A space company's exhibition workshop needs a working model of a satellite that collects space debris, with a five-axis arm. It stands on a plinth at air shows, where a host steers it by eye and catches a piece of "debris" in front of the public, about every ten minutes. Between shows it travels in a van with its arm parked. One is built a year, by the workshop's own people.

It must read as a spacecraft from across the hall. A dummy derelict satellite lies on the plinth to explain the story. Visitors get close enough to touch, so exposed edges must be safe to handle, and a stop button must be in plain sight. The halls are dry and heated. The debris is a ball of soft foam. Power comes from the workshop's standard mains adapter, which gives 12 V and up to 5 A.

| Need | Target or limit |
|---|---|
| Powered axes | five, gripper included |
| Debris | ball of 48 mm, up to 50 g |
| Reach from the arm's shoulder, ahead and to either side | at least 600 mm |
| Parked length and height | at most 1,100 and 850 mm |
| Mass | at most 25 kg |
| One catch, out and home, without the host's pauses | at most 2 min |
| Supply | 12 V DC, at most 40 W |
| Tipping, arm fully out | at least 2 to 1 in hand |
| Power cut | arm and ball stay where they are |
| Wrong commands | the arm never touches the body |
| Materials, bought parts and outside work | at most €12,000 |

# The design

**Reaching past the nose**

The hardest line in the brief is 600 mm of reach ahead as well as sideways, from something that parks under 850 mm. I take two links of 359 and 341 mm, folded back over the body when parked. If the shoulder lies flat on top and swings 90° each way from the tail, only the second link can point forward: 341 mm, too little. A fixed upright post reaches well enough but leaves four powered axes, not five. So the shoulder sits on a mast that tilts. Parked, its roll axis lies along the body. A quarter turn about a rod at the nose stands the roll axis upright and brings the swing axis to 548 + 161 = 709 mm above the plinth. Roll then turns the arm round, swing raises and lowers it, the elbow stretches it, and a wire cage closes on the ball.

**A body of pipes**

The body should look like a cluster of tanks. Rolled sheet shells would each need a seam and a former. PVC pipe of 90 mm needs only a saw. Ten pipes on a 147 mm radius stand 2 × 147 × sin 18° = 90.9 mm apart, which just clears pipe sold at up to 90.3. At 1.8 mm wall and 600 mm length they weigh 0.42 kg each. Steel tube of 1.5 mm would weigh 2.0 kg each, and the ten alone would take 20 of my 25 kg.

Printed plugs with pads on a springy ring take up the spread in bore. Two laser-cut 4 mm aluminium plates close the ring, drawn together by four M6 rods. A 20 mm square keel takes the two 13 mm posts, so the pipes carry almost nothing. The posts end on steel discs with 200 mm rubber pads, and both are drilled for screws into the plinth.

**Lifting the mast**

I estimate 4.6 N·m to lift the folded arm with its ball. The worm gear motor I can afford gives 3.5 N·m, so it can't sit directly on the rod. I let it wind a cord instead. Limited to 0.4 of its rating, it gives 1.4 N·m on a 14.1 mm radius, or 99 N of cord. The cord's lever about the rod is never under 64 mm, which makes 6.4 N·m. The braid breaks at about 600 N in a knot.

Once up, the arm's weight lies ahead of the rod and would keep it there. A second cord on a smaller step of the drum pulls the mast's heel back, and a spring plunger starts the return. The rod runs in two flanged ball bearings in 8 mm blocks on a 10 mm deck, which two bent cheeks tie to the nose plate. The mast column is milled from a block, because roll bearings, lift bore and cord anchors must agree in one piece.

**Four more drives**

*Roll* is upright when it works, so it has little but friction to overcome. A 3 N·m planetary motor through 34 and 50 teeth gives about 4.2 N·m after losses. The outstretched arm tilts the roll shaft with some 2.6 N·m. Over bearings 29 mm apart that is 90 N on each, little for a 10 mm bearing.

*Swing* carries that 2.6 N·m directly. The same planetary motor would leave a thin margin, and its gearhead alone would have to hold the arm. I use a worm: a 0.12 N·m motor, 18 to 40 teeth, then 1:52, makes 13.9 N·m before friction and 3.5 to 5 after it. The worm's lead angle is 4.1°, below the 5.7° friction angle at a coefficient of 0.1, so it holds. The wheel is bronze, hobbed straight through and lapped in on its worm, since a throated wheel needs a special hob.

*The elbow* lifts at most 0.25 kg × 9.81 × 0.341 = 0.84 N·m. The planetary motor through 48 and 36 teeth gives 2.1 after losses. Hanging this 184 g motor at the elbow costs the swing 0.6 N·m, but a shaft or cord from the shoulder would have to cross the swing axis. Link 1 is 18 × 1 mm aluminium tube. Even if the 5.5 N·m that the swing's current limit allows at low friction acted at its 8 mm lead hole, the nominal stress would be about 40 MPa, or some 120 at the hole's edge, and the tube yields at about 240.

*The cage* needs about 0.03 N·m for jaw and ball. Its small gear motor is held to 0.17 N·m by a resistor, under 4 N at the ball's centre. The free space is 49 mm for a 48 mm ball.

**One of everything**

At one a year, nothing justifies a mould or a press tool. Shapes with bosses and curves (gear cover, cage drum, tail module, dish fittings, the derelict's shell) are printed in nylon powder. Sheet brackets are laser-cut and bent, which asks for bend reliefs and an inside radius equal to the sheet. Dish and nozzles are spun from 1050 aluminium. The cage is brass wire, bent and soldered, and its spokes are glued into the nylon only after soldering and painting. Cut plate edges that hands meet must be broken; so far only the end plates are, by 0.3 mm on both edges of their rims, by file, as the laser leaves them sharp.

Gear motors, bearings, switches and connectors are bought. A programmed controller with encoders would allow automatic moves, but the host steers by eye. Plain gates, limit switches and three magnetic sensors do the interlocking for far less work. Roll and swing are live only with the mast up, and swing also needs the elbow open. The mast comes down only with both parked. A latching stop button on the flank's panel cuts all five drives.

**Wires across moving axes**

The leads to the mast bow out sideways between deck and mast, with length for the quarter turn. The arm's 4 mm loom then loops under the roll gear to a connector on the carrier. From there the elbow's and the cage's leads pass under the swing axis into link 1, and the cage's pair runs through the hollow elbow shaft.

I build the body first, then the nose bracket, the panel and tail fittings, and last the mast. The arm is finished on the bench, pushed into the mast and held by one screw. Its connector lets it come off again. The circuit board comes out through a door in the tail plate.

**Against the brief**

- Five axes: met.
- Ball of 48 mm and 50 g: met on estimated torque at every axis, with the arm folded for the lift; the grip is to be tested.
- Reach: met, 699 mm from the swing axis with the elbow 6° short of straight.
- Parked size: met, 979 mm from the end switch's wires to the tail and 732 mm to the cage's top.
- Mass: met by estimate at 16.6 kg; to be weighed.
- Time: moving every axis from parked to its far end, one after another, takes 41 s each way, 82 s in all. Met at rated speeds.
- Supply: met. All five drives stalled, with lamps, draw 1.7 A, or 20 W.
- Tipping: met. About 16 kg on a 100 mm half-width gives 15.7 N·m against 2.6 from the arm and an estimated 1 from the fittings on the flank, four to one. But that leaves 12.1 N·m, and a visitor's 17 N push at the arm's shoulder, 709 mm up, would tip the model if it stood loose. So four M6 screws with large washers go through each base disc and its pad into insert nuts in the plinth, which must itself stand firm when leaned on. The posts then take the lean, and that is missed. Shared evenly, 100 N at the shoulder puts 100 × 0.687 / 2 = 34 N·m on each post's foot. That makes 160 MPa in the 13 mm shank, and up to 800 in the 7.6 mm neck of its thread if the shoulder above it takes no share, while the steel yields at about 200. A push from the side bears some 40% harder on the front post's foot, as the raised shoulder stands 238 mm ahead of that post, and then even the shank yields. The posts' thickness and their hold in hubs and keel have still to be worked out.
- Power cut: the swing's worm holds, by its lead angle. The lift's bought worm gear isn't shown to, and roll, elbow and cage rely on gearhead friction; to be tested, and braked where one slips.
- Wrong commands: missed in one corner. With the roll past 40° and the swing near its end on that side, the raised arm can be steered down onto the pipes. I estimate that it stalls there at 15 N. Closing that corner needs position sensing on both axes. It must be added and must block every move into the corner, at angles still to be worked out; the reach ahead uses the swing's other end. The cage has no interlock at all: if it is opened while the arm is folded, its jaw can touch the arm itself. Its opening must be blocked until the elbow is 60° open, and the elbow must be kept from folding below that until the cage is shut.
- Cost: not costed; prices have still to be added up against the €12,000. PVC pipe, printed nylon, brushed motors, plain gates and the straight-hobbed wheel all serve it.
- Edges: missed. Deck, cheeks, mast plate and dish, among others, are still drawn sharp and must be broken too.
- Stop button: missed. It faces out from the flank, but its red cap is only 4.4 mm across; a mushroom head must replace it.
- Van: not shown. Jolts load the same thin posts, so a cradle for body and arm has to be worked out.

One more weak spot is mine: the mast closes on an open stop block with up to an estimated 130 N. The host must keep hands away, and I'll measure that force before the first show. Visitors' fingers can get there too, and no fixed guard can close off a gap that the mast enters from above. Pressure-sensitive edges must make the mast stop and back off when it meets a hand, and the block must be lowered to make room for them. How far the mast runs on after they trip, and so how thick they must be, has still to be worked out. Until the edges are fitted and the block is lowered, safety for visitors' hands is missed here. The roll and elbow gears run open too, with up to some 180 N on the teeth, and need covers.

**Thin posts, an open gap and a blind corner**

The model that follows has neither posts that can be trusted with a visitor's lean, nor the mast's pressure-sensitive edges and the lowered stop block that they need, nor the extra sensing on roll and swing. It can't be released for a show until all three are in, and with them the broken edges, gear covers, larger stop button, cage interlock and cradle.

design.py (build123d, millimetres) builds the pieces and their assembly, and ends with product, the parts list, where each made piece names the folder of its shop programs. Its other words: bodies: what moves as one, the first standing still; joins: how the copies of a body hold; joints: a tree, each at 0 in the pose drawn; stops: copies that meet at the end of a range; couples: gears, screws, belts and cables; followers: pushed along until they touch; springs: their two ends; cables: drawn only; order: each copy with the way it comes from, and how far; show: about six seconds of the product at work; beside: lies by the product; bends: pressed aside as the other moves; yearly: how many are made in a year; spec: the ratings, loads, sizes and flows of such a product; drives: what moves each axis; tools: tool points with their payload. Part 1 of 6:

FILE: design.py
"""Space debris collector: a working exhibition model with a five-axis arm. x runs from nose to tail."""

import math
from functools import cache

from build123d import *


X, Y, Z = Vector(1, 0, 0), Vector(0, 1, 0), Vector(0, 0, 1)
BASE, TOP = (Align.CENTER, Align.CENTER, Align.MIN), (Align.CENTER, Align.CENTER, Align.MAX)


def at(origin, z=Z, x=None):
    """A place: where a piece's origin, z axis and x axis lie."""
    return Plane(Vector(origin), x_dir=x if x is not None else Y if abs(z.X) > 0.9 else X, z_dir=z).location


def polar(radius, angle, centre=(0, 0)):
    return centre[0] + radius * math.cos(math.radians(angle)), centre[1] + radius * math.sin(math.radians(angle))


def heading(a, b):
    return math.degrees(math.atan2(b[1] - a[1], b[0] - a[0]))


def touching(d, radius, other_d, other_radius):
    """The angle between two pins that meet, each on its circle about one axis."""
    return math.degrees(math.acos((radius**2 + other_radius**2 - ((d + other_d) / 2) ** 2) / (2 * radius * other_radius)))


def meshed(turn, toward, teeth, mate_teeth):
    """How far the mate is turned so that it meshes with a gear turned by turn; it lies in the direction toward."""
    return toward + 180 + 180 / mate_teeth + (toward - turn) * teeth / mate_teeth


# ---- Standard sizes
PITCH = {1.6: 0.35, 2: 0.4, 2.5: 0.45, 3: 0.5, 4: 0.7, 5: 0.8, 6: 1, 10: 1.5}  # ISO 261 coarse
CLEAR = {1.6: 2, 2: 2.4, 2.5: 2.9, 3: 3.4, 4: 4.5, 5: 5.5, 6: 6.6}  # ISO 273 medium; M1.6, whose holes are printed, coarse
TAPPING_PILOT, GLUE_GAP, BACKLASH, TIGHT = 2.2, 0.1, 0.1, 0.01  # TIGHT comes off the reamer for a bearing, and twice for a pin
SLIDING = 0.01  # comes off a turned journal, so that it slides into its bearing
F688, F606, F6800 = (8, 16, 18, 1.1, 5), (6, 17, 19, 1.2, 6), (10, 19, 21, 1, 5)  # bore, outside, flange, its thickness, width
SPACER_D, SPACER_L = 10.4, 3.1
KFL08 = (48, 27, 37, 5, 4, 8.5, 12)  # self-aligning flange bearing: length, width, hole spacing, hole, flange, housing, and its ring's diameter and reach
# The reed switches open at 1.2 mT. Their magnets sit in brass or bronze, and give 1.4 mT or more at the ends of each range; the swing's give 1.9 beside its steel worm and bearings.
# Each reed is slid back until it trips there, then glued. Roll, swing and elbow meet a solid stop OVERRUN further on, where the reed is still open
REED_W, REED_L, MAGNET_D, MAGNET_H, WHEEL_MAGNET_D, WHEEL_MAGNET_H, OVERRUN = 4, 20, 4, 3, 5, 3, 5
SMALL_REED_W, SMALL_REED_L = 3, 14
CLIP_GROOVE, CLIP_T = 5, 0.7  # DIN 6799
# The interlocks' Hall switches trip at 7 mT and lie glued in grooves, under magnets that give them 30 mT or more. Every magnet has its south pole toward its switch
HALL_L, HALL_W, HALL_T, HALL_LEG_PITCH, HALL_R, HALL_GROOVE_W, HALL_GROOVE_DEEP, HALL_GROOVE_R, PARK_MAGNET_D, PARK_MAGNET_H = 3.2, 4, 1.5, 1.27, 14, 5, 1.8, 11.5, 2, 2
LOOM_D, P_CLIP_W, P_CLIP_T, P_CLIP_GAP, P_CLIP_SCREW, P_CLIP_END = 4, 10, 1.2, 0.2, 10, 15  # nylon P-clip
P_CLIP_AXIS, P_CLIP_LEGS = P_CLIP_T + LOOM_D / 2, 2 * P_CLIP_T + P_CLIP_GAP
GROMMET_HOLE, GROMMET_BORE, STANDOFF_D, INSERT_D, INSERT_L = 16, 12, 4.2, 5, 8
SWITCH_L, SWITCH_H, SWITCH_T = 27.8, 15.9, 10.3  # V3 microswitch
SWITCH_HOLES, SWITCH_HINGE, SWITCH_LEVER, SWITCH_TILT = [(-11.1, 5.15), (11.1, -5.15)], (-11.5, 8.2), 26, 6.9
PLANET_D, PLANET_L, PLANET_CAN_D, ROLL_CAN_L, ELBOW_CAN_L, PLANET_CAP_L = 30, 46, 28, 42, 29, 7
PLANET_SHAFT, PLANET_FLAT, PLANET_OUT, PLANET_BOSS = 8, 3, 16, 14
PLANET_HOLES = [polar(12, 45 + 90 * k) for k in range(4)]
# worm gear motors: box length, width, height, shaft to end, can diameter and length, shaft, its length and flat, bush, thread and its depth
WINCH_MOTOR, WINCH_MOTOR_HOLES = (58, 40, 33, 18, 31.5, 52, 8, 15, 3, 13, 4, 6), [(x, y) for x in (-35, 13) for y in (-15, 15)]
SWING_MOTOR, SWING_MOTOR_HOLES = (46, 32, 25, 14.5, 24.4, 31, 6, 14, 2.5, 10, 3, 5), [(x, y) for x in (-25, 8) for y in (-9, 9)]
MICRO_HOLES, MICRO_BOX_L, MICRO_CAN_L = [(-4.5, 0), (4.5, 0)], 12.5, 15  # N20 gear motor, with the long gearbox of 1000:1

# ---- Stands
POST_X, POST_D, POST_THREAD, TOMMY_D, TOMMY_Z = (111, 506), 13, 10, 4, 72
PAD_D, PAD_T, DISC_D, DISC_T, HUB_D, HUB_T = 200, 4, 206, 5, 86, 13
POST_Z, LOWER_STUD, UPPER_STUD, RELIEF_D, RELIEF_L = PAD_T + DISC_T + HUB_T, HUB_T - 0.5, 18, 7.6, 2.5
DISC_SCREWS = [polar(30, a) for a in (0, 120, 240)]
PLINTH_HOLES = [polar(85, 45 + 90 * k) for k in range(4)]  # for M6 screws into the plinth, which aren't drawn
SADDLE_T, SADDLE_W, FRONT_SADDLE, REAR_SADDLE, SADDLE_SCREW_X = 3, 136, (-44, 46), (-116, 84), (-32, 32)

# ---- Body
AXIS_Z, BODY_L, PLATE_D, PLATE_T = 386, 600, 384, 4
RIM_BREAK = 0.3  # both edges of each plate's rim, where visitors' hands go
TUBES, TUBE_D, TUBE_WALL, RING_R = 10, 90, 1.8, 147
TUBE_ANGLES = [90 + 360 / TUBES * (k + 0.5) for k in range(TUBES)]  # from the top, down the near side
TUBE_SPOTS = [polar(RING_R, a) for a in TUBE_ANGLES]  # (y, z) from the body's axis
PANEL_TUBE, KEEL_TUBES = 1, (4, 5)
PLAIN_TUBES = [k for k in range(TUBES) if k != PANEL_TUBE and k not in KEEL_TUBES]
STRIP_W, STRIP_T, STRIP_UP, STRIP_DOWN = 10, 1, 78, 64  # round each pipe from its outermost line
STRIP_ANGLES = [(-STRIP_UP, STRIP_DOWN) if k < TUBES / 2 else (-STRIP_DOWN, STRIP_UP) for k in range(TUBES)]
# Pipe as sold is 90 to 90.3 outside and 85.6 to 86.7 inside. A plug's ring clears the least bore, and springs under its three glued pads
PLUG_D, PLUG_L, PLUG_WALL, PLUG_HUB_D, PLUG_SPOKE = 84.8, 10, 1.8, 11, 3.6
PLUG_PAD_D, PLUG_PAD_ARC, PLUG_LEAD, RIB_SEAT_D = TUBE_D - 2 * TUBE_WALL - GLUE_GAP, 30, 3, TUBE_D + 0.8
BACKER_W, BACKER_T = 16, 7  # glued inside the pipes for the tapping screws
KEEL_W, KEEL_Z, NOTCH_W, NOTCH_DEPTH = 20, 276, 16, 6.6
KEEL_SPOT = (0, KEEL_Z + KEEL_W / 2 - AXIS_Z)
RIB_R, RIB_T, RIB_HOLE, RIB_X = 120, 6, 100, [x + 12 for x in POST_X]
TIE_SPOTS, TIE_L = [polar(70, 45 + 90 * k) for k in range(4)], 630
NOSE_X, TAIL_X = -PLATE_T, BODY_L + PLATE_T
NOSE_GROMMETS, TAIL_GROMMET, TAIL_CLIP_Z = [(-32, 80), (-68, -66)], (0, -60), -135
BOARD_L, BOARD_W, BOARD_R, BOARD_T, BOARD_POST = 120, 76, 3, 1.6, 10
DOOR_L, DOOR_W, DOOR_R, DOOR_T, DOORWAY = 156, 86, 12, 2, (BOARD_L + 6, BOARD_W + 4)  # the board comes out through the tail plate
DOOR_SCREWS, BOARD_X = [(y, z) for y in (-71, 71) for z in (-18, 18)], TAIL_X + DOOR_T - BOARD_POST
PIN_PITCH = 2.5  # JST XH
BOARD_HOLES = [(x, y) for x in (-55, 55) for y in (-33, 33)] + [(2, y) for y in (-17, 17)]
BOARD_PLUGS = {
    **{name: (x, 30) for name, x in (("arm", -31), ("roll", 0.5), ("lift switches", 21), ("winch", 39))},
    **{name: (x, -30) for name, x in (("lamp 1", -47), ("lamp 2", -38.5), ("supply", -29.5), ("rail", -18.5), ("panel", 6.5), ("hand control", 38))},
}

# ---- Nose bracket
DECK_Z, DECK_T, DECK_HALF, DECK_FRONT, SLOT_HALF, SLOT_END = 536, 10, 110, -148, 60.5, -40
TONGUE, TONGUE_END, HEEL_SLOT_END, LOOM_HOLE, LOOM_HOLE_D = (13, 26), -79, -15, (-27, -42), 14
CHEEK_Y, CHEEK_T, CHEEK_TOP, FLANGE_W, CHEEK_SCREW_Y = 108, 3, DECK_Z - DECK_T, 26, 91
CHEEK_EDGE = [(-110, CHEEK_TOP - 2 * CHEEK_T), (-69, 396, 10), (-24, 356, 4)]
CHEEK_SCREW_Z, CHEEK_SCREW_X = (378, 425, 495), (-99, -28)
IDLER, IDLER_D, IDLER_HALF, IDLER_SHAFT_D, LUG_T, COLLAR_D, COLLAR_L = (-117, 446), 46, 11, 8, 6, 15, 9
LUG_Y = CHEEK_Y - CHEEK_T - LUG_T
DECK_RIB_T, DECK_RIB_SCREW_X = 8, (-130, -100)
DECK_RIB_Y = -SLOT_HALF - DECK_RIB_T / 2
WEAR_T, WEAR_HOLES, WEAR_SHIFT, WEAR_EDGE, WEAR_BORE, WEAR_BORE_D = 5, [(-110, -86), (-71, -86)], 22, -109, (-105, -101), 2.5
WEAR_SPOTS = WEAR_HOLES + [(x + WEAR_SHIFT, -y) for x, y in WEAR_HOLES]
SPRING, SPRING_LEAN, SPRING_D, SPRING_WIRE, SPRING_TURNS, SPRING_L, SPRING_FREE = (-129, -83), 12, 18, 1.2, 9, 60, 68
GUIDE_D, GUIDE_TAIL_D, GUIDE_ENDS, GUIDE_SEAT, GUIDE_COLLAR_T, GUIDE_FIT_END = 12, 9, (-32, 19), 3.5, 1.5, -12  # along the spring from the deck's top; the tail stands out under the deck
PLUNGER_D, PLUNGER_HEAD_T, PLUNGER_NOSE, SPRING_PILOT_R, SPRING_PILOT_L = 6, 1.5, 4, SPRING_D / 2 - SPRING_WIRE - 0.2, 2
ACETAL_TIGHT, ACETAL_PLAY, PLUNGER_SPIGOT_D = 0.05, 0.1, 5
PLUNGER_STROKE = GUIDE_SEAT + SPRING_L - SPRING_PILOT_L - GUIDE_ENDS[1]
BUFFER, BUFFER_D, BUFFER_H = (-128, 97), 17, 26.9
STOP_BLOCK, STOP_BLOCK_L, STOP_BLOCK_W, STOP_BLOCK_SCREWS = (-131, 62), 34, 25, [(-9, 19), (9, 19)]
END_SWITCH = (-132, 546.5)
STOW_SWITCH, SWITCH_POST_Y, SWITCH_POST_T, SWITCH_POST_SCREW_X, STOW_PRESS = (-29.6, 557), 45, 8, (1, 9), 4
REST, REST_D, REST_L, REST_ANGLE = (-14, 568), 5, 40, 1.5  # (y, z) of the screw that catches the mast just past the stow switch's point
CLEAT_Y, CLEAT_W, CLEAT_H, CLEAT_T = -31, 24, 13, 3

# ---- Winch
WINCH, WINCH_T, WINCH_NEAR_Y, WINCH_FAR_Y, WINCH_SCREW_OUT = (-43, 363), 3, -13, 18, 17
WINCH_NEAR_SCREW_Z, WINCH_FAR_SCREW_Z, DRUM_BRACKET_BORE = (-10, 30), (-15, 15), 16
DRUM_Y, DRUM_BIG_D, DRUM_SMALL_D, DRUM_SCREW_Z, CORD_D, CORD_HOLE = -12, 27, 10.5, 3.5, 1.2, 1.5
DRUM_BEARING_Y, DRUM_BEARING_HOLES, DRUM_BEARING_SCREW_Z = WINCH_FAR_Y + WINCH_T, [(0, side * KFL08[2] / 2) for side in (-1, 1)], KFL08[6] - 1.8

# ---- Dish, lamps, probe
TRAY_Z, TRAY_T, TRAY_HALF, TRAY_FRONT, TRAY_SCREWS = 338, 2, 42, -60, [(-25, 324), (25, 324)]
DISH_PIVOT, DISH_TAB_Y, DISH_LEAN, DISH_MAST_D, DISH_MAST_TOP, DISH_MAST_L, DISH_DROP = (-72, 357), 8, 4, 11, 18, 130, 138
THIN_WALL = 1  # of the mast's and the probe's tubes
DISH_D, DISH_DEPTH, DISH_FLAT_D, DISH_T, DISH_BACK = 148, 29, 50, 1, 14
FEED_D, FEED_L, FEED_Z, LEG_D, LEG_FOOT_R, LEG_HEAD_R, LEG_ANGLES = 14, 30, 28, 1.4, 21, 3.5, (0, 120, 240)
LAMP_D, LAMP_L, LAMP_WALL, LAMP_FLOOR, LAMP_SCREW_Z, LAMP_GAP = 34, 48, 1.5, 3, 33, 0.5
LAMPS = [((-166, 426), 168), ((-10, 226), 270)]  # where each is screwed to the plate, and the way it shines
PROBE, PROBE_POST_W, PROBE_POST_L, PROBE_ROD, PROBE_D, PROBE_L, PROBE_FOOT_T = (-154, 305), 16, 18, (-29, -100, 316), 11, 105, 8

# ---- Lift
LIFT, LIFT_RANGE, LIFT_ROD_L, LIFT_ROD_D, LIFT_ROD_FLAT, LIFT_FLAT_L = Vector(-58, 0, 548), 90, 204, F688[0] - SLIDING, 3.5, 8  # the rod is g6
BLOCK_T, BLOCK_R, BLOCK_HALF, BLOCK_FOOT, BLOCK_SCREW_X = 8, 12, 18, 7, (-14, 14)
COLUMN_HALF, COLUMN_FRONT, COLUMN_BACK, COLUMN_TOP, WEB_T, COLUMN_SCREWS = 12, -17, 15, 80, 6, [(0, 17), (-7.5, 47), (7.5, 47)]
HEEL, ANCHOR = polar(36, -56), (-24, 28)  # with the drum's two steps, the return cord is never more than 0.6 slack
BOBBIN_D, BOBBIN_WAIST, BOBBIN_L, BOBBIN_FLANGE = 12, 7, 6, 1.2
BLOCK_Y = COLUMN_HALF + SPACER_L + F688[3]
MAST_X, MAST_T, MAST_HEAD_HALF, MAST_TOP = LIFT.X + COLUMN_BACK, 3, 94, 642
BOOM_D, BOOM_L, BOOM_TIP_D, BOOM_TIP_L, FORK_W, PULLEY_DROP, PULLEY_D, PULLEY_W = 15, 54, 7, 10, 10, 28, 26, 6
BOOM_Z = LIFT.Z + COLUMN_TOP + BOOM_D / 2
PULLEY = Vector(MAST_X - BOOM_L - FORK_W / 2, 0, BOOM_Z - PULLEY_DROP)
STRIKER, STRIKER_W, STRIKER_T, STRIKER_SHIMS = (55.5, 633), 12, 5, 2  # washers under the striker set the end switch
MAST_WIRE, MAST_CLIP, BOW_CLIP = (-27, 593), (22, 585), (-38, 585)  # (y, z)

# ---- Roll
ARM_Z, ROLL_RANGE, ROLL_MODULE, ROLL_TEETH, ROLL_PINION_TEETH, ROLL_GEAR_X, ROLL_GEAR_W = 617, 90, 1, 50, 34, -19.5, 6
ROLL_MOTOR_ANGLE = 176
ROLL_MOTOR = polar(ROLL_MODULE * (ROLL_TEETH + ROLL_PINION_TEETH) / 2, ROLL_MOTOR_ANGLE, (0, ARM_Z))  # (y, z)
ROLL_MOTOR_X, SLEEVE_END, ROLL_SLEEVE_D, ROLL_SLEEVE_L, EAR_T, EAR_R = -23, 3, 35, 50, 9, 6.5
EAR_SPOTS = [polar(24, a) for a in (180, 270)]
ROLL_HUB_D, ROLL_HUB_X, ROLL_SCREW_SEAT, ROLL_MAGNET_R, ROLL_REED_Y, ROLL_REED_Z, PILOT_D = 30, -33, -30, 11.3, 14, ARM_Z - 14, 8
ROLL_SCREWS, ROLL_FLOAT = [(y, z) for y in (-7.5, 7.5) for z in (-7.5, 7.5)], 0.15  # the shaft is that much longer than its bearings' span
# Two dowels fix the mast plate, and so the roll gears' centres; the upper one stands on as the stop for two pins in the gear
ROLL_STOP_R, ROLL_STOP_D, ROLL_STOP_L, ROLL_STOP_DEEP, ROLL_PIN_D, ROLL_PIN_L = 19.5, 6, 35, 12, 3, 10
MAST_DOWEL_Z, MAST_DOWEL_D, MAST_DOWEL_L = LIFT.Z + 8, 4, 12
MAST_SLOT_L, MAST_SLOT_W = 5, MAST_DOWEL_D + 2 * SLIDING  # the lower dowel only clocks the plate, in a slot that points at the upper one
ROLL_PINS = [polar(ROLL_STOP_R, 270 + side * (ROLL_RANGE + OVERRUN + touching(ROLL_PIN_D, ROLL_STOP_R, ROLL_STOP_D, ROLL_STOP_R))) for side in (-1, 1)]
PINION_HUB_D, PINION_HUB_L, PINION_SCREW_UP = 22, 6.5, 3
ROLL_PARK, ROLL_HALL_ANGLE = -3, 270  # the roll counts as parked 7 degrees either side of ROLL_PARK
CARRIER_X, CARRIER_T, CARRIER_NEAR, CARRIER_FAR, CARRIER_CLIP = -6, 3, -66, 81, (26, -14)
TERMINAL, TERMINAL_SIZE, TERMINAL_SCREW_X = (-49, 6), (33, 28, 9), (-12.5, 12.5)
ARM_SOCKET, ARM_PLUG, ARM_SOCKET_END, ARM_PLUG_OUT = (18, 15, 7), (16, 10, 5), -12.5, 4.5  # the DF11 in-line pair that it holds
CORNER_SCREW = (69, 18)

# ---- Swing; the worm stage and the gear train
WORM_X, SWING_POSE, SWING_RANGE = 70, -25, 90
WHEEL_TEETH, WORM_MODULE, WORM_PITCH_D, WORM_PRESSURE, WHEEL_W, WORM_HALF, WORM_END, WORM_PIN_Y = 52, 1, 14, 14.5, 8, 7, 12, 9.6
WORM_CENTRES, WORM_LEAD = (WHEEL_TEETH * WORM_MODULE + WORM_PITCH_D) / 2, math.pi * WORM_MODULE
SWING_X, WHEEL_HELIX = WORM_X + WORM_CENTRES, math.degrees(math.atan(WORM_MODULE / WORM_PITCH_D))
BEAM_HALF, BEAM_WORM_HALF, BEAM_BOSS_HALF, BEAM_H, BEAM_SLOT, BEAM_WINDOW_L, BEAM_WINDOW_X = 12, 24, 11, 22, 10, 38, -28
SWING_REED, REED_GROOVE = (-16.5, 6), SMALL_REED_L + 1
# Two pins stand up from the wheel and meet the beam's flanks
WHEEL_PIN_R, SWING_STOP_D, SWING_STOP_L, WHEEL_MAGNET_ANGLE = 21, 4, 12, 62
SWING_STOPS = [polar(WHEEL_PIN_R, side * (180 - SWING_RANGE - OVERRUN - math.degrees(math.asin((BEAM_HALF + SWING_STOP_D / 2) / WHEEL_PIN_R)))) for side in (-1, 1)]
ROOT_PINS, WHEEL_MAGNETS = [(20, -5), (20, 5)], [polar(WHEEL_PIN_R, side * WHEEL_MAGNET_ANGLE) for side in (-1, 1)]
SWING_PARK, SWING_HALL_R, SWING_HALL_Z, SWING_HALL_POCKET = -4, 19, 6, 7  # the swing counts as parked 8 degrees either side of SWING_PARK from the stowed pose
SWING_PARK_MAGNET = polar(SWING_HALL_R, 180 - SWING_POSE - SWING_PARK)
STRAP_X, STRAP_T, STRAP_TIE = 27, 2, (7, -16)
ROD_D, ROD_FLAT, ROD_FLAT_L, ROD_END, ROD_COLLAR_D, ROD_COLLAR_END, WORM_FLOAT = 6, 2.5, 7, 77, 8, 38, 0.05
WORM_SPAN = BEAM_WORM_HALF + F606[3]  # from the worm's middle to each bearing's outer face
BUSH_BORE, BUSH_D, BUSH_L, BUSH_PLAY, BUSH_Y = 4, 8, 4, 0.02, CARRIER_FAR - CARRIER_T  # the worm rod's tip runs in the carrier, which fixes all three gears' centres
TRAIN_MODULE, TRAIN_TEETH, TRAIN_W, TRAIN_Y, TRAIN_PIN_D = 0.6, (18, 38, 40), 6, 71.5, 4
TRAIN_OUT = (WORM_X, 0)  # (x, z) above the arm's level
TRAIN_MID = polar(TRAIN_MODULE * (TRAIN_TEETH[1] + TRAIN_TEETH[2]) / 2, 100, TRAIN_OUT)
TRAIN_IN = polar(TRAIN_MODULE * (TRAIN_TEETH[0] + TRAIN_TEETH[1]) / 2, 15, TRAIN_MID)
CASE_EDGE = [(30, -24, 4), (85, -24, 5), (85, 13, 2), (98, 13, 3), (98, 44, 3), (30, 44, 3)]
COVER_H, COVER_WALL, COVER_SCREWS, COVER_SCREW_SEAT = 12, 2, [(35, 39.5), (66, 39.5), (35, -19), (80, -19)], 9.3
COVER_HOLES, COVER_PITS = [(76, 39.5), (94, 39.5)], [(67, 15.5), (62, 10)]

# ---- Links and elbow
LINK1_L, LINK1_D, LINK2_L, LINK2_D, LINK_WALL, LINK2_UP = 359, 18, 341, 15, 1, 44
ROOT_START, ROOT_HEAD_D, ROOT_D, ROOT_END, ROOT_SLOT_END, ROOT_BORE, ROOT_WIRE_X = 14.5, 24, 20, 55, 28, 11, 45
SPIGOT_L, PIN_IN, WIRE_HOLE, ELBOW_BORE, ELBOW_GROOVE, HUB_WIRE = 24, 12, 8, 4, 6, (-50, 32)  # the leads' ways
ELBOW_POSE, ELBOW_RANGE, ELBOW_MODULE, ELBOW_TEETH, ELBOW_PINION_TEETH, ELBOW_GEAR_Z, ELBOW_GEAR_W = 184, 170, 0.8, 36, 48, 19, 5
ELBOW_MOTOR_X, ELBOW_MOTOR_Z = -ELBOW_MODULE * (ELBOW_TEETH + ELBOW_PINION_TEETH) / 2, 15
ELBOW_SLEEVE_D, ELBOW_SLEEVE_L, ELBOW_COLLAR_D = 36, 58, 40
CLAMP_R, CLAMP_HALF, CLAMP_EAR, CLAMP_SCREW_Y, SLIT_W, BRACKET_FACE, ELBOW_PLUG_COLLAR, ELBOW_PLUG_SEAT = 21.5, 7, 7, -26, 3, -61, 5, 6
ELBOW_KEY_W, ELBOW_KEY_L = 2 * CLAMP_HALF + 0.05, 2.5  # the plug's jaws keep the bracket from twisting
BARREL_R, BARREL_Z, ELBOW_REED_X, GUSSET_X, GUSSET_HALF, GUSSET_Z = 10.5, (-31, 16), (-5, 5), -15, 3, -25
COLLAR_LUG_W, COLLAR_LUG_R, COLLAR_SCREW_R, COLLAR_SCREW_Z, MOTOR_BAND_L = 7, 27, 23.8, -2.5, 9
# A row of magnets in the pinion says that the elbow is open, from 48 degrees on; the first stands over its Hall switch at ELBOW_OPEN
ELBOW_OPEN, ELBOW_HALL_ANGLE, OPEN_MAGNETS, OPEN_MAGNET_STEP = 66, 90, 5, 20
# A stud on the barrel's corner is the stop for two pins in the gear
STUD_D, STUD_H, ELBOW_PIN_R, ELBOW_PIN_D, ELBOW_PIN_L, ELBOW_PIN_OUT = 4, 2.7, 10.6, 2.5, 6, 2.5
STUD = (STUD_D / 2 - BARREL_R, BARREL_R - STUD_D / 2)
ELBOW_PINS = [polar(ELBOW_PIN_R, heading((0, 0), STUD) - ELBOW_POSE - end + side * (OVERRUN + touching(ELBOW_PIN_D, ELBOW_PIN_R, STUD_D, math.hypot(*STUD)))) for end, side in ((0, 1), (ELBOW_RANGE, -1))]
ELBOW_HUB_D, ELBOW_SCREW_X, ELBOW_MAGNETS, LINK_END, LINK_END_FLAT = 26, (-8, 8), [polar(10, a) for a in (-56, 56)], (-18, 26), 6
HUB_SCREW_SINK, ROOT_SLOT_W = 7, WHEEL_W + 0.1
LINK1_TUBE_L = LINK1_L + BRACKET_FACE - ELBOW_PLUG_COLLAR - ROOT_END
LINK1_WIRE_X, LINK2_WIRE_X, LINK_END_BORE = LINK1_TUBE_L - 36, 19.5, 7

# ---- Cage; y lies along the drum, toward its cap
CAGE_RANGE, CAGE_DRUM_D, CAGE_DRUM_Y, CAGE_CAP_Y, CAGE_WALL, CAGE_MOTOR_Y, CAGE_NECK = 70, 39, (-24.5, 9.5), (10, 24.5), 2, 7, 24
CAGE_STOP_R, CAGE_STOP_D, CAGE_LUG_D, CAGE_LUG_L, CAGE_RIB_T = 11.2, 7, 4, 8, 3
CAGE_BORE, CAGE_JOURNAL_BORE, CAGE_JOURNAL_L, CAGE_PLAY, CAGE_CAP_FLOOR = 34, 30, 11, 0.3, 21.5  # the cap runs on the drum
CAGE_LID_T, CAGE_LID_SEAT, CAGE_LID_SCREW_Z, CAGE_SHAFT_D, CAGE_SHAFT_FLAT = 3, 2, (-15, 15), 3, 1
CAGE_HUB_FLATS, CAGE_HUB_Y, CAGE_HUB_L, CAGE_BOSS_D, CAGE_DOG_L = 9, 11.6, 6, 14.6, 10
CAGE_DOG_Y = CAGE_HUB_Y + CAGE_HUB_L / 2
LINK2_TUBE_L = LINK2_L - CAGE_NECK - LINK_END[1]
HOOP_D, HOOP_X, HOOP_Y, HOOP_Z, GUARD_D, RUNG_D, RUNG_L, SPOKE_L, SPOKE_Z, STAY_Z = 2.5, 23.5, (20, -16), (-27, 70), 1.6, 2, 39, 28, (-23, 23), 25
RUNG_Z, SPOKE_Y, GUARD_OFF = (-19, 29, 41, 53), HOOP_Y[0] + (HOOP_D + RUNG_D) / 2, (HOOP_D + GUARD_D) / 2
# wire paths: corner points, each with its bend radius
HOOP_PATH = [(HOOP_X, HOOP_Y[0], HOOP_Z[0], 0), (HOOP_X, HOOP_Y[0], HOOP_Z[1], 10), (1.5, HOOP_Y[0], HOOP_Z[1], 4), (1.5, HOOP_Y[1], HOOP_Z[1], 4), (HOOP_X, HOOP_Y[1], HOOP_Z[1], 10), (HOOP_X, HOOP_Y[1], HOOP_Z[0], 0)]
GUARD_PATH = [(0.5, 0, 63, 0), (46, 0, 63, 4), (46, 0, -25, 4), (21, 0, -25, 0)]
LEG_PATH = [(LEG_FOOT_R, 0, -1, 0), (LEG_FOOT_R, 0, 5, 3), (LEG_HEAD_R, 0, FEED_Z - 4, 3), (LEG_HEAD_R, 0, FEED_Z + 5, 0)]

# ---- Panel, socket, hand control
PANEL_X, PANEL_TILT, PANEL_DROP, PANEL_L, PANEL_W, PANEL_BASE_T, PANEL_POST, PANEL_T = 275, 19, 14, 180, 48, 1.5, 25, 1
PANEL_CORNERS, PANEL_FIXING_X, PANEL_LOOM, PANEL_LOOM_D = [(x, y) for x in (-82, 82) for y in (-16, 16)], (-74, 74), (-40, -9), 16
PANEL_TAB_X, PANEL_RECESS, PANEL_RECESS_W, PANEL_BIGHT_X = (-50, 62), 4, 20, (-20, 8)
PANEL_LUG, PANEL_LUG_D, PANEL_END_SCREW_Z, TOGGLE_WASHER_T = (-46, -26), 18, 7, 0.7
PANEL_SEAT_W, PANEL_SEAT_HALF, PANEL_SEAT_T = 24, 20, 1.5  # the saddles under the base's ends
ROCKER, ROCKER_CUT, TOGGLE_X, STOP_X, LED_Y = (-60, -4), (13, 19.2), (-19, 4.5, 28), 51.5, 15
SOCKET_X, SOCKET_TOP, SOCKET_LEAN, SOCKET_SCREW_X, SOCKET_WIRE_Z, SOCKET_FLANGE = 467, (-26, -2), 25, (-42, 19), -12, 22
SOCKET_HOLES = [(x, y) for x in (-8, 8) for y in (-8, 8)]
CONTROL, CONTROL_TURN, CONTROL_SIZE, CONTROL_WALL, CONTROL_PLATE, CONTROL_PLATE_Y, CONTROL_PLATE_T = (404, -211), -53, (100, 82, 32), 2.5, (92, 58), 10, 2
CONTROL_CLIP, CONTROL_CLIP_PILOT = (20, 27, 9.5), 7  # the cable clip's seat, and the depth of its screw's hole
CONTROL_BUTTONS, CONTROL_SCREWS = [(-20, 10), (28, 10), (4, -7), (4, 27), (-28, 27)], [(-20, 36), (4, 36), (33, 36), (24, -15), (-30, -15)]
CONTROL_HOLES, CONTROL_SIDE_SCREW, CONTROL_WELL = [(36, 2), (36, -11), (-13, -15)], (-1, 25), (22, -55)

# ---- Tail
NOZZLE_SPOTS, NOZZLE_THROAT, NOZZLE_MOUTH, NOZZLE_L, NOZZLE_T = [polar(RING_R, 90 + a) for a in (-36, 36)], 30, 60, 68, 1
NOZZLE_LIP, NOZZLE_FLARE = 3, 70
MODULE, MODULE_D, MODULE_L, MODULE_WALL, MODULE_NECK_D, MODULE_NECK_L = polar(132, TUBE_ANGLES[3]), 96, 194, 2, 80, 20
MODULE_SCREWS, MODULE_SPIGOT_T = [(-8, 24), (8, -24)], 4
RAIL_ANGLES, RAIL_Z, RAIL_L, HATCH_ANGLE, HATCH_Z = (98, 258), (74, 62), 118, 128, 145
HANDRAIL_ANGLES, HANDRAIL_Z, HANDRAIL_L, HANDRAIL_D = (160, 62), (66, 88), 98, 2
HANDRAIL_FOOT_D, HANDRAIL_FOOT_H, MODULE_SEAM, SEAM_W, SEAM_DEEP = 5, 1.5, 183, 0.8, 0.5
HANDRAIL_PATH = [(MODULE_D / 2 - 3, 0, 0, 0), (MODULE_D / 2 + 8, 0, 0, 3), (MODULE_D / 2 + 8, 0, HANDRAIL_L, 3), (MODULE_D / 2 - 3, 0, HANDRAIL_L, 0)]
HALO_R, HALO_D, HALO_Z, HALO_STAY_L, HALO_ANGLES = 56, 1.6, MODULE_L + 8, 20, [35 + 60 * k for k in range(6)]
SENSOR_Y, SENSOR_T = -32, 8
BIN_FOOT, BIN_BASE, BIN_MOUTH, BIN_D, BIN_WALL, BIN_CAP_L = 362, (-44, 66, 26), (16, -14, 44), (42, 54), 1.6, 12

# ---- Target
TARGET, TARGET_TURN, TARGET_D, TARGET_L, TARGET_NOSE, TARGET_WALL = (287, -53, 66), -7.5, 130, 100, 140, 2
TARGET_RING_D, TARGET_RING_L, TARGET_SEAT_D, TARGET_SEAM, PETAL_ANGLE, RING_NOTCH = 72, 18, 44, 160, 120, 285
WING_W, WING_T, WING_INNER, WING_OUTER, WING_DROOP, WING_Z, WING_UP, WING_ROOT = 44, 1, 78, 66, 20, 44, 20, 55
TARGET_DISH, TARGET_DISH_D, TARGET_STEM_D = (-50, -4, 108), 42, 5
AERIAL, AERIAL_D, AERIAL_L = (3, 43, TARGET_L + 26), 2.5, 48

BACKERS = [(k, 270, post + x) for k in KEEL_TUBES for post in POST_X for x in SADDLE_SCREW_X]  # pipe, angle, x
BACKERS += [(PANEL_TUBE, 180 - PANEL_TILT, PANEL_X + x) for x in PANEL_FIXING_X] + [(PANEL_TUBE, 180, SOCKET_X + x) for x in SOCKET_SCREW_X]

# ---- Frames
SWING = Pos(SWING_X, 0, ARM_Z) * Rot(0, 0, SWING_POSE)
ELBOW = SWING * Pos(LINK1_L, 0, 0)
LINK2 = ELBOW * Pos(0, 0, LINK2_UP) * Rot(0, 0, ELBOW_POSE)
CAGE = LINK2 * Pos(LINK2_L, 0, 0)
FIXED_JAW = CAGE * Rot(0, 0, 180)
ROLL_DRIVE = at((ROLL_MOTOR_X, *ROLL_MOTOR), X)
ROLL_PINION_TURN, ELBOW_PINION_TURN = meshed(0, ROLL_MOTOR_ANGLE, ROLL_TEETH, ROLL_PINION_TEETH), meshed(ELBOW_POSE, 180, ELBOW_TEETH, ELBOW_PINION_TEETH)
ROLL_PINION = ROLL_DRIVE * Rot(0, 0, ROLL_PINION_TURN)
ROLL_PARK_MAGNET = polar(HALL_R, ROLL_HALL_ANGLE + ROLL_PARK * ROLL_TEETH / ROLL_PINION_TEETH - ROLL_PINION_TURN)
ELBOW_DRIVE = ELBOW * Pos(ELBOW_MOTOR_X, 0, ELBOW_MOTOR_Z)
ELBOW_PINION = ELBOW_DRIVE * Rot(0, 0, ELBOW_PINION_TURN)
OPEN_MAGNET_SPOTS = [polar(HALL_R, ELBOW_HALL_ANGLE + ELBOW_OPEN * ELBOW_TEETH / ELBOW_PINION_TEETH + OPEN_MAGNET_STEP * k - ELBOW_PINION_TURN) for k in range(OPEN_MAGNETS)]
ROLL_HALL, ELBOW_HALL = (drive * Rot(0, 0, a) * Pos(HALL_R, 0, SLEEVE_END - HALL_GROOVE_DEEP) for drive, a in ((ROLL_DRIVE, ROLL_HALL_ANGLE), (ELBOW_DRIVE, ELBOW_HALL_ANGLE)))
SWING_HALL = at((SWING_X - SWING_HALL_R, 0, ARM_Z + SWING_HALL_Z), Z, -X)
TERMINAL_AT = at((CARRIER_X + CARRIER_T, TERMINAL[0], ARM_Z + TERMINAL[1]), X)
WORM_TURN = (SWING_POSE - 180) % (360 / WHEEL_TEETH) * WHEEL_TEETH
MID_TURN = meshed(WORM_TURN, -heading(TRAIN_OUT, TRAIN_MID), TRAIN_TEETH[2], TRAIN_TEETH[1])
IN_TURN = meshed(MID_TURN, -heading(TRAIN_MID, TRAIN_IN), TRAIN_TEETH[1], TRAIN_TEETH[0])
WORM, TRAIN_IDLER, TRAIN_PINION = (at((x, 0, ARM_Z + z), Y) * Rot(0, 0, turn) for (x, z), turn in ((TRAIN_OUT, WORM_TURN), (TRAIN_MID, MID_TURN), (TRAIN_IN, IN_TURN)))
SWING_DRIVE = at((TRAIN_IN[0], CARRIER_FAR, ARM_Z + TRAIN_IN[1]), -Y)
WINCH_DRIVE = at((WINCH[0], WINCH_NEAR_Y - WINCH_T, WINCH[1]), Y, -Z)
WINCH_DRUM = at((WINCH[0], DRUM_Y, WINCH[1]), Y, -X)
DRUM_BEARING_AT = at((WINCH[0], DRUM_BEARING_Y, WINCH[1]), Y, -X)
BOBBINS_AT = [at(LIFT + (x, COLUMN_HALF - WEB_T, z), -Y) for x, z in (ANCHOR, HEEL)]
REST_X = LIFT.X + (COLUMN_BACK + MAST_T) / math.cos(math.radians(REST_ANGLE)) + (REST[1] + 0.38 * REST_D - LIFT.Z) * math.tan(math.radians(REST_ANGLE))  # its tip
END_SWITCH_AT = at((END_SWITCH[0], STOP_BLOCK[1] - SWITCH_T, END_SWITCH[1]), Y, -X)
STOW_SWITCH_AT = at((STOW_SWITCH[0], SWITCH_POST_Y, STOW_SWITCH[1]), -Y, Z)
SPRING_AT = Pos(*SPRING, DECK_Z) * Rot(0, SPRING_LEAN, 0)
DISH_MAST = Pos(DISH_PIVOT[0], 0, DISH_PIVOT[1]) * Rot(0, DISH_LEAN, 0)
DISH = DISH_MAST * Pos(0, 0, -DISH_DROP) * Rot(0, -DISH_LEAN, 0) * at((-DISH_BACK, 0, 0), -X, Z)
LAMP_AT = [at((NOSE_X - LAMP_GAP - LAMP_D / 2, *polar(-LAMP_SCREW_Z, way, spot)), Vector(0, *polar(1, way)), X) for spot, way in LAMPS]
PANEL_AXIS = Pos(0, TUBE_SPOTS[PANEL_TUBE][0], AXIS_Z + TUBE_SPOTS[PANEL_TUBE][1])
PANEL = PANEL_AXIS * Rot(-PANEL_TILT, 0, 0) * at((PANEL_X, -TUBE_D / 2 - PANEL_SEAT_T, -PANEL_DROP), -Y)
PANEL_FACE = PANEL * Pos(0, 0, PANEL_POST + PANEL_T)
SOCKET_BASE = PANEL_AXIS * Pos(SOCKET_X, -TUBE_D / 2, 0)
SOCKET_SEAT = Pos(0, *SOCKET_TOP) * Rot(SOCKET_LEAN, 0, 0)
SOCKET = SOCKET_BASE * SOCKET_SEAT
CONTROL_AT = Pos(*CONTROL, 0) * Rot(0, 0, CONTROL_TURN)
MODULE_AT = at((TAIL_X, MODULE[0], AXIS_Z + MODULE[1]), X)
BIN_AT = Pos(BIN_FOOT, TUBE_SPOTS[-1][0], AXIS_Z + TUBE_SPOTS[-1][1] + TUBE_D / 2)
BIN_AXIS = Plane(BIN_BASE, x_dir=Z.cross(Vector(BIN_MOUTH) - Vector(BIN_BASE)), z_dir=Vector(BIN_MOUTH) - Vector(BIN_BASE))
TARGET_AT = Pos(*TARGET) * Rot(0, 0, TARGET_TURN) * at((0, 0, 0), -Y)
MAST_CLIP_AT, CARRIER_CLIP_AT = at((MAST_X + MAST_T, *MAST_CLIP), X, Z), at((CARRIER_X + CARRIER_T, CARRIER_CLIP[0], ARM_Z + CARRIER_CLIP[1]), X, Z)
BOW_CLIP_AT = at((MAST_X + MAST_T, *BOW_CLIP), X, -Z)
TAIL_CLIP_AT, CONTROL_CLIP_AT = at((TAIL_X, 0, AXIS_Z + TAIL_CLIP_Z), X), CONTROL_AT * Pos(*CONTROL_CLIP)
TIE_AT = Pos(STRAP_X + STRAP_TIE[0], STRAP_TIE[1] - 3, ARM_Z + BEAM_H / 2 + STRAP_T - 4)  # the middle of the tie on the strap
BOARD_AT = at((BOARD_X, 0, AXIS_Z), -X, -Y)
SUPPLY_AT = at((250, -440, 9), Vector(-0.8, -0.6, 0), Z)


def nose(y, z, out=0):
    """A place on the nose plate's outer face, looking forward; z counts from the body's axis."""
    return at((NOSE_X - out, y, AXIS_Z + z), -X)


def tail(y, z, out=0):
    return at((TAIL_X + out, y, AXIS_Z + z), X)


def tube_at(k, turn=None):
    return at((0, TUBE_SPOTS[k][0], AXIS_Z + TUBE_SPOTS[k][1]), X) * Rot(0, 0, TUBE_ANGLES[k] if turn is None else turn)


# ---- Features that many pieces share


def outline(points, plane=Plane.XY):
    """A sketch through corners (x, y); a third number rounds the corner, or chamfers it if it is negative."""
    corners = [p[:2] for p in points]
    if sum(a[0] * b[1] - b[0] * a[1] for a, b in zip(corners, corners[1:] + corners[:1])) < 0:
        corners.reverse()
    with BuildSketch(plane) as sketch:
        Polygon(*corners, align=None)
        for x, y, size in (p for p in points if len(p) == 3):
            corner = sketch.vertices().sort_by_distance((x, y, 0))[0]
            fillet(corner, size) if size > 0 else chamfer(corner, -size)
    return sketch.sketch


def half_section(*points):
    """The sketch (radius, z) that a round piece is revolved from."""
    return outline(list(points), Plane.XZ)


@cache
def hole_tool(*points):
    with BuildPart() as tool:
        revolve(half_section(*points), Axis.Z)
    return tool.part


def drill(d, depth, point=False):
    """A hole down from each current location, with the drill's point if it is blind."""
    add(hole_tool((0, 0), (d / 2, 0), (d / 2, -depth), (0, -depth - 0.3 * d * point)), mode=Mode.SUBTRACT)


def tap(d, depth):
    """A blind thread over its core hole."""
    core, floor = (d - PITCH[d]) / 2, depth + 2 * PITCH[d]
    add(hole_tool((0, 0), (d / 2, 0), (d / 2, -depth), (core, -depth), (core, -floor), (0, -floor - 0.6 * core)), mode=Mode.SUBTRACT)


def countersink(d, depth):
    """A clearance hole for an ISO 10642 screw."""
    head, hole = 1.12 * d, CLEAR[d] / 2
    add(hole_tool((0, 0), (head, 0), (hole, hole - head), (hole, -depth), (0, -depth)), mode=Mode.SUBTRACT)


def fold(start, end, out, up, t, angle=90):
    """A bend of inner radius t on the sheet's edge from start to end, which turns from out toward up."""
    a, b = Vector(start), Vector(end)
    add(Solid.revolve(Face(Wire.make_polygon([a, b, b + up * t, a + up * t])), angle, Axis(a + up * 2 * t, out.cross(up))))


def gear_teeth(module, teeth, plane=Plane.XY, pressure_angle=20):
    """The outline of an involute gear, with a tooth on the x axis."""
    pitch, pressure = module * teeth / 2, math.radians(pressure_angle)
    base, root, tip = pitch * math.cos(pressure), pitch - 1.25 * module, pitch + module
    involute = lambda r: math.tan(math.acos(base / r)) - math.acos(base / r)
    half = lambda r: math.degrees((math.pi * module - 2 * BACKLASH) / 4 / pitch + involute(pitch) - involute(max(r, base)))
    start = max(base, root)
    with BuildSketch(plane) as sketch:
        with BuildLine():
            for middle in (360 / teeth * k for k in range(teeth)):
                flank = lambda r, side: polar(r, middle + side * half(r))
                for side in (-1, 1):
                    ThreePointArc(flank(start, side), flank((start + tip) / 2, side), flank(tip, side))
                    if root < base:
                        Line(flank(root, side), flank(base, side))
                ThreePointArc(flank(tip, -1), polar(tip, middle), flank(tip, 1))
                ThreePointArc(flank(root, 1), polar(root, middle + 180 / teeth), polar(root, middle + 360 / teeth - half(root)))
        make_face()
    return sketch.sketch


def flatted_bore(d, flat, plane=Plane.XY):
    with BuildSketch(plane) as sketch:
        Circle(d / 2)
        with Locations((flat + d / 2, 0)):
            Rectangle(d, d, mode=Mode.SUBTRACT)
    return sketch.sketch


def bent_wire(path, d):
    """Round wire along a path of corners (x, y, z, bend radius)."""
    points, here = [Vector(p[:3]) for p in path], Vector(path[0][:3])
    with BuildPart() as wire:
        with BuildLine():
            for before, corner, after, (*_, radius) in zip(points, points[1:], points[2:], path[1:]):
                way_in, way_out = (corner - before).normalized(), (after - corner).normalized()
                back = radius * math.tan(math.radians(way_in.get_angle(way_out)) / 2)
                Line(here, corner - way_in * back)
                TangentArc(corner - way_in * back, here := corner + way_out * back, tangent=way_in)
            Line(here, points[-1])
        with BuildSketch(Plane(points[0], z_dir=points[1] - points[0])):
            Circle(d / 2)
        sweep()
    return wire.part


def rod(d, length, wall=0):
    with BuildPart() as stock:
        Cylinder(d / 2, length, align=BASE)
        if wall:
            Cylinder(d / 2 - wall, length, align=BASE, mode=Mode.SUBTRACT)
    return stock.part


def level(z):
    return Plane.XY.offset(z)


# ---- Stands


@cache
def make_base_pad():
    with BuildPart() as pad:
        Cylinder(PAD_D / 2, PAD_T, align=BASE)
        with Locations(*[(*spot, PAD_T) for spot in PLINTH_HOLES]):
            drill(CLEAR[6], PAD_T)
    return pad.part


@cache
def make_base_disc():
    with BuildPart() as disc:
        Cylinder(DISC_D / 2, DISC_T, align=BASE)
        with Locations(*[at((*spot, 0), -Z) for spot in DISC_SCREWS]):
            countersink(5, DISC_T)
        with Locations(*[(*spot, DISC_T) for spot in PLINTH_HOLES]):
            drill(CLEAR[6], DISC_T)
    return disc.part


@cache
def make_base_hub():
    with BuildPart() as hub:
        Cylinder(HUB_D / 2, HUB_T, align=BASE)
        chamfer(hub.edges().group_by(Axis.Z)[-1], 1)
        Hole(POST_THREAD / 2)
        with Locations(*[at((*spot, 0), -Z) for spot in DISC_SCREWS]):
            tap(5, 8.5)
    return hub.part


@cache
def make_post():
    length, stud, neck, r = KEEL_Z - POST_Z, POST_THREAD / 2, RELIEF_D / 2, POST_D / 2
    with BuildPart() as post:
        lower = [(0, -LOWER_STUD), (stud, -LOWER_STUD, -1), (stud, -RELIEF_L), (neck, -RELIEF_L), (neck, 0), (r, 0)]
        upper = [(r, length), (neck, length), (neck, length + RELIEF_L), (stud, length + RELIEF_L), (stud, length + UPPER_STUD, -1), (0, length + UPPER_STUD)]
        revolve(half_section(*lower, *upper), Axis.Z)
        with Locations(at((0, -r, TOMMY_Z), -Y)):
            drill(TOMMY_D, POST_D)  # for a tommy bar
    return post.part


def saddle(ends):
    with BuildPart() as plate:
        with BuildSketch():
            with Locations((sum(ends) / 2, 0)):
                RectangleRounded(ends[1] - ends[0], SADDLE_W, 3)
            Circle(POST_D / 2 + 0.5, mode=Mode.SUBTRACT)
            with Locations(*[(x, TUBE_SPOTS[k][0]) for x in SADDLE_SCREW_X for k in KEEL_TUBES]):
                Circle(CLEAR[3] / 2, mode=Mode.SUBTRACT)
        extrude(amount=SADDLE_T)
    return plate.part


def make_front_saddle():
    return saddle(FRONT_SADDLE)


def make_rear_saddle():
    return saddle(REAR_SADDLE)


# ---- Body


@cache
def make_tube():
    return rod(TUBE_D, BODY_L, TUBE_WALL)


def on_tube(z, angle):
    return Rot(0, 0, angle) * at((TUBE_D / 2, 0, z), X)


def make_panel_tube():
    facing, below = 180 - PANEL_TILT, lambda drop: math.degrees(math.asin(drop / (TUBE_D / 2)))
    with BuildPart() as tube:
        add(make_tube())
        with Locations(*[on_tube(PANEL_X + x, facing) for x in PANEL_FIXING_X], *[on_tube(SOCKET_X + x, 180) for x in SOCKET_SCREW_X]):
            drill(TAPPING_PILOT, 4)
        outer = [on_tube(PANEL_X + PANEL_LOOM[0], facing + below(PANEL_DROP - PANEL_LOOM[1])), on_tube(SOCKET_X, 180 + below(-SOCKET_WIRE_Z))]
        with Locations(*outer, on_tube(PANEL_X + PANEL_LOOM[0], TUBE_ANGLES[PANEL_TUBE] + 180)):
            drill(PANEL_LOOM_D, 4)  # ways for the loom
    return tube.part


@cache
def make_keel_tube():
    with BuildPart() as tube:
        add(make_tube())
        with Locations(*[(TUBE_D / 2, 0, x) for x in POST_X]):
            Box(2 * NOTCH_DEPTH, TUBE_D, NOTCH_W, mode=Mode.SUBTRACT)  # the posts pass here
        with Locations(*[on_tube(post + x, side) for post in POST_X for x in SADDLE_SCREW_X for side in (90, 270)]):
            drill(TAPPING_PILOT, 4)
    return tube.part


@cache
def make_backer():
    """Drawn about the pipe's axis."""
    with BuildPart() as pad:
        with Locations((TUBE_D / 2 - TUBE_WALL - BACKER_T, 0, 0)):
            Box(BACKER_T, BACKER_W, BACKER_W, align=(Align.MIN, Align.CENTER, Align.CENTER))
        Cylinder(TUBE_D / 2 - TUBE_WALL, BACKER_W, mode=Mode.INTERSECT)
        with Locations(on_tube(0, 0)):
            drill(TAPPING_PILOT, 2 * BACKER_T)
    return pad.part


@cache
def make_strip():
    with BuildPart() as strip:
        with BuildSketch():
            Circle(TUBE_D / 2 + STRIP_T)
            Circle(TUBE_D / 2, mode=Mode.SUBTRACT)
            with Locations((TUBE_D / 2, 0)):
                Rectangle(STRIP_W, STRIP_W, mode=Mode.INTERSECT)
        extrude(amount=BODY_L)
    return strip.part

@cache
def make_plug():
    with BuildPart() as plug:
        revolve(half_section((PLUG_D / 2 - PLUG_WALL, 0), (PLUG_D / 2, 0), (PLUG_D / 2, PLUG_L, -0.6), (PLUG_D / 2 - PLUG_WALL, PLUG_L)), Axis.Z)
        pad = half_section((PLUG_D / 2 - 1, 0), (PLUG_PAD_D / 2, 0), (PLUG_PAD_D / 2, PLUG_L - PLUG_LEAD), (PLUG_D / 2 - 0.6, PLUG_L), (PLUG_D / 2 - 1, PLUG_L))
        for between_spokes in (60, 180, 300):
            revolve(pad.rotate(Axis.Z, between_spokes - PLUG_PAD_ARC / 2), Axis.Z, PLUG_PAD_ARC)
        with PolarLocations(PLUG_D / 4 - 0.5, 3):
            Box(PLUG_D / 2 - 1, PLUG_SPOKE, PLUG_L / 2, align=BASE)
        Cylinder(PLUG_HUB_D / 2, PLUG_L, align=BASE)
        Hole(INSERT_D / 2)
    return plug.part


def make_keel():
    with BuildPart() as keel:
        Box(BODY_L, KEEL_W, KEEL_W, align=(Align.MIN, Align.CENTER, Align.CENTER))
        with Locations(*[(x, 0, KEEL_W / 2) for x in POST_X]):
            drill(POST_THREAD, KEEL_W)
        with Locations(at((0, 0, 0), -X), at((BODY_L, 0, 0), X)):
            tap(5, 14)
    return keel.part


@cache
def make_rib():
    with BuildPart() as rib:
        with BuildSketch():
            Circle(RIB_R)
            Circle(RIB_HOLE / 2, mode=Mode.SUBTRACT)
            with Locations(*TUBE_SPOTS):
                Circle(RIB_SEAT_D / 2, mode=Mode.SUBTRACT)
            with Locations(*TIE_SPOTS):
                Circle(CLEAR[6] / 2, mode=Mode.SUBTRACT)
            with Locations((0, KEEL_SPOT[1] + KEEL_W / 2)):
                Rectangle(KEEL_W + 2 * GLUE_GAP, RIB_R, align=(Align.CENTER, Align.MAX), mode=Mode.SUBTRACT)
        extrude(amount=RIB_T)
    return rib.part


def end_plate(outer_face, grommets):
    with BuildPart() as plate:
        with BuildSketch():
            Circle(PLATE_D / 2)
            with Locations(*TIE_SPOTS):
                Circle(CLEAR[6] / 2, mode=Mode.SUBTRACT)
            with Locations(*grommets):
                Circle(GROMMET_HOLE / 2, mode=Mode.SUBTRACT)
        extrude(amount=PLATE_T)
        chamfer(plate.edges().filter_by(lambda e: e.length > 3 * PLATE_D), RIM_BREAK)  # only the rim's edges are that long
        with Locations(*[Pos(*spot) * outer_face for spot in TUBE_SPOTS]):
            countersink(4, PLATE_T)
        with Locations(Pos(*KEEL_SPOT) * outer_face):
            countersink(5, PLATE_T)
    return plate.part


# (y, z) of the screws that hold things to the nose plate
CHEEK_SPOTS = [(side * CHEEK_SCREW_Y, z - AXIS_Z) for side in (-1, 1) for z in CHEEK_SCREW_Z]
WINCH_SPOTS = [(y, WINCH[1] + z - AXIS_Z) for y, heights in ((WINCH_NEAR_Y - WINCH_SCREW_OUT, WINCH_NEAR_SCREW_Z), (WINCH_FAR_Y + WINCH_SCREW_OUT, WINCH_FAR_SCREW_Z)) for z in heights]
TRAY_SPOTS = [(y, z - AXIS_Z) for y, z in TRAY_SCREWS]
LAMP_SPOTS, PROBE_SPOT = [(y, z - AXIS_Z) for (y, z), _ in LAMPS], (PROBE[0], PROBE[1] - AXIS_Z)
REST_SPOT = (REST[0], REST[1] - AXIS_Z)


def make_nose_plate():
    with BuildPart() as plate:
        add(end_plate(Rot(180, 0, 0), NOSE_GROMMETS))
        for d, spots in ((4, CHEEK_SPOTS + WINCH_SPOTS + TRAY_SPOTS), (3, LAMP_SPOTS + [PROBE_SPOT]), (REST_D, [REST_SPOT])):
            with Locations(*[(*spot, PLATE_T) for spot in spots]):
                drill(d, PLATE_T)
    return plate.part


def make_tail_plate():
    with BuildPart() as plate:
        add(end_plate(Pos(0, 0, PLATE_T), [TAIL_GROMMET]))
        with BuildSketch():
            RectangleRounded(*DOORWAY, BOARD_R)
        extrude(amount=PLATE_T, mode=Mode.SUBTRACT)
        for d, spots in ((4, DOOR_SCREWS + [(MODULE[0] + y, MODULE[1] + z) for y, z in MODULE_SCREWS]), (3, NOZZLE_SPOTS + [(P_CLIP_SCREW, TAIL_CLIP_Z)])):
            with Locations(*[(*spot, PLATE_T) for spot in spots]):
                drill(d, PLATE_T)
    return plate.part


def make_board_door():
    with BuildPart() as door:
        with BuildSketch():
            RectangleRounded(DOOR_L, DOOR_W, DOOR_R)
            for d, spots in ((STANDOFF_D, BOARD_HOLES), (CLEAR[4], DOOR_SCREWS)):
                with Locations(*spots):
                    Circle(d / 2, mode=Mode.SUBTRACT)
        extrude(amount=DOOR_T)
    return door.part


def make_board():
    with BuildPart() as board:
        with BuildSketch():
            RectangleRounded(BOARD_L, BOARD_W, BOARD_R)
            with Locations(*BOARD_HOLES):
                Circle(1.6, mode=Mode.SUBTRACT)
        extrude(amount=BOARD_T)
    return board.part


# ---- Nose bracket


@cache
def make_far_cheek():
    """Drawn with x and y as the model's x and z; both flanges point inward."""
    top, back, bottom, front, t = CHEEK_TOP - 2 * CHEEK_T, NOSE_X - 2 * CHEEK_T, CHEEK_EDGE[-1][1], CHEEK_EDGE[0][0], CHEEK_T
    relief = 6
    with BuildPart() as cheek:
        extrude(outline([*CHEEK_EDGE, (back, bottom), (back, top - relief), (back - relief, top)]), t)
        fold((front, top, 0), (back - relief, top, 0), Y, Z, t)
        fold((back, bottom, 0), (back, top - relief, 0), X, Z, t)
        extrude(outline([(front, 2 * t), (back - relief, 2 * t), (back - relief, FLANGE_W, 3), (front, FLANGE_W, 3)], Plane.XZ.offset(-CHEEK_TOP)), t)
        extrude(outline([(bottom, 2 * t), (top - relief, 2 * t), (top - relief, FLANGE_W, 3), (bottom, FLANGE_W, 3)], Plane.YZ.offset(NOSE_X - t)), t)
        inset = CHEEK_Y - CHEEK_SCREW_Y
        with Locations(*[at((x, CHEEK_TOP, inset), Y) for x in CHEEK_SCREW_X], *[at((NOSE_X, z, inset), X) for z in CHEEK_SCREW_Z]):
            drill(CLEAR[4], t)
    return cheek.part


def make_near_cheek():
    with BuildPart() as cheek:
        add(make_far_cheek())
        mirror(about=Plane.YZ, mode=Mode.REPLACE)
    return cheek.part


@cache
def make_lug():
    with BuildPart() as lug:
        with BuildSketch():
            add(outline([(-26, -14, 12), (58, -6, 4), (50, 34, 4), (18, 44, 4)]))
            Circle(CLEAR[5] / 2, mode=Mode.SUBTRACT)
        extrude(amount=LUG_T)
    return lug.part


BLOCK_SPOTS = [(LIFT.X + x, side * (BLOCK_Y + BLOCK_T / 2)) for side in (-1, 1) for x in BLOCK_SCREW_X]
FITTING_SPOTS = [
    *[(x, DECK_RIB_Y) for x in DECK_RIB_SCREW_X],
    *[(STOP_BLOCK[0] + x, STOP_BLOCK[1] + y) for x, y in STOP_BLOCK_SCREWS],
]
POST_SPOTS = [(STOW_SWITCH[0] + x, SWITCH_POST_Y + SWITCH_POST_T / 2) for x in SWITCH_POST_SCREW_X]  # wide holes, in which the stow switch is set


def make_deck():
    half = [(NOSE_X, DECK_HALF), (-130, DECK_HALF, 4), (DECK_FRONT, 88, 4), (DECK_FRONT, SLOT_HALF, 1), (SLOT_END, SLOT_HALF, 5), (SLOT_END, TONGUE[1], 5), (TONGUE_END, TONGUE[1], 2), (TONGUE_END, TONGUE[0], 2), (HEEL_SLOT_END, TONGUE[0], 3)]
    with BuildPart() as deck:
        extrude(outline(half + [(x, -y, *r) for x, y, *r in reversed(half)]), DECK_T)
        for d, spots in ((LOOM_HOLE_D, [LOOM_HOLE]), (CLEAR[3], BLOCK_SPOTS + FITTING_SPOTS), (CLEAR[4], POST_SPOTS), (5, WEAR_SPOTS), (4, [BUFFER])):
            with Locations(*[(*spot, DECK_T) for spot in spots]):
                drill(d, DECK_T)
        with Locations(*[at((x, side * CHEEK_SCREW_Y, 0), -Z) for side in (-1, 1) for x in CHEEK_SCREW_X]):
            tap(4, 6.5)
        with Locations(Pos(*SPRING, DECK_T) * Rot(0, SPRING_LEAN, 0) * Pos(0, 0, 3)):
            drill(GUIDE_D, DECK_T + 6)
    return deck.part
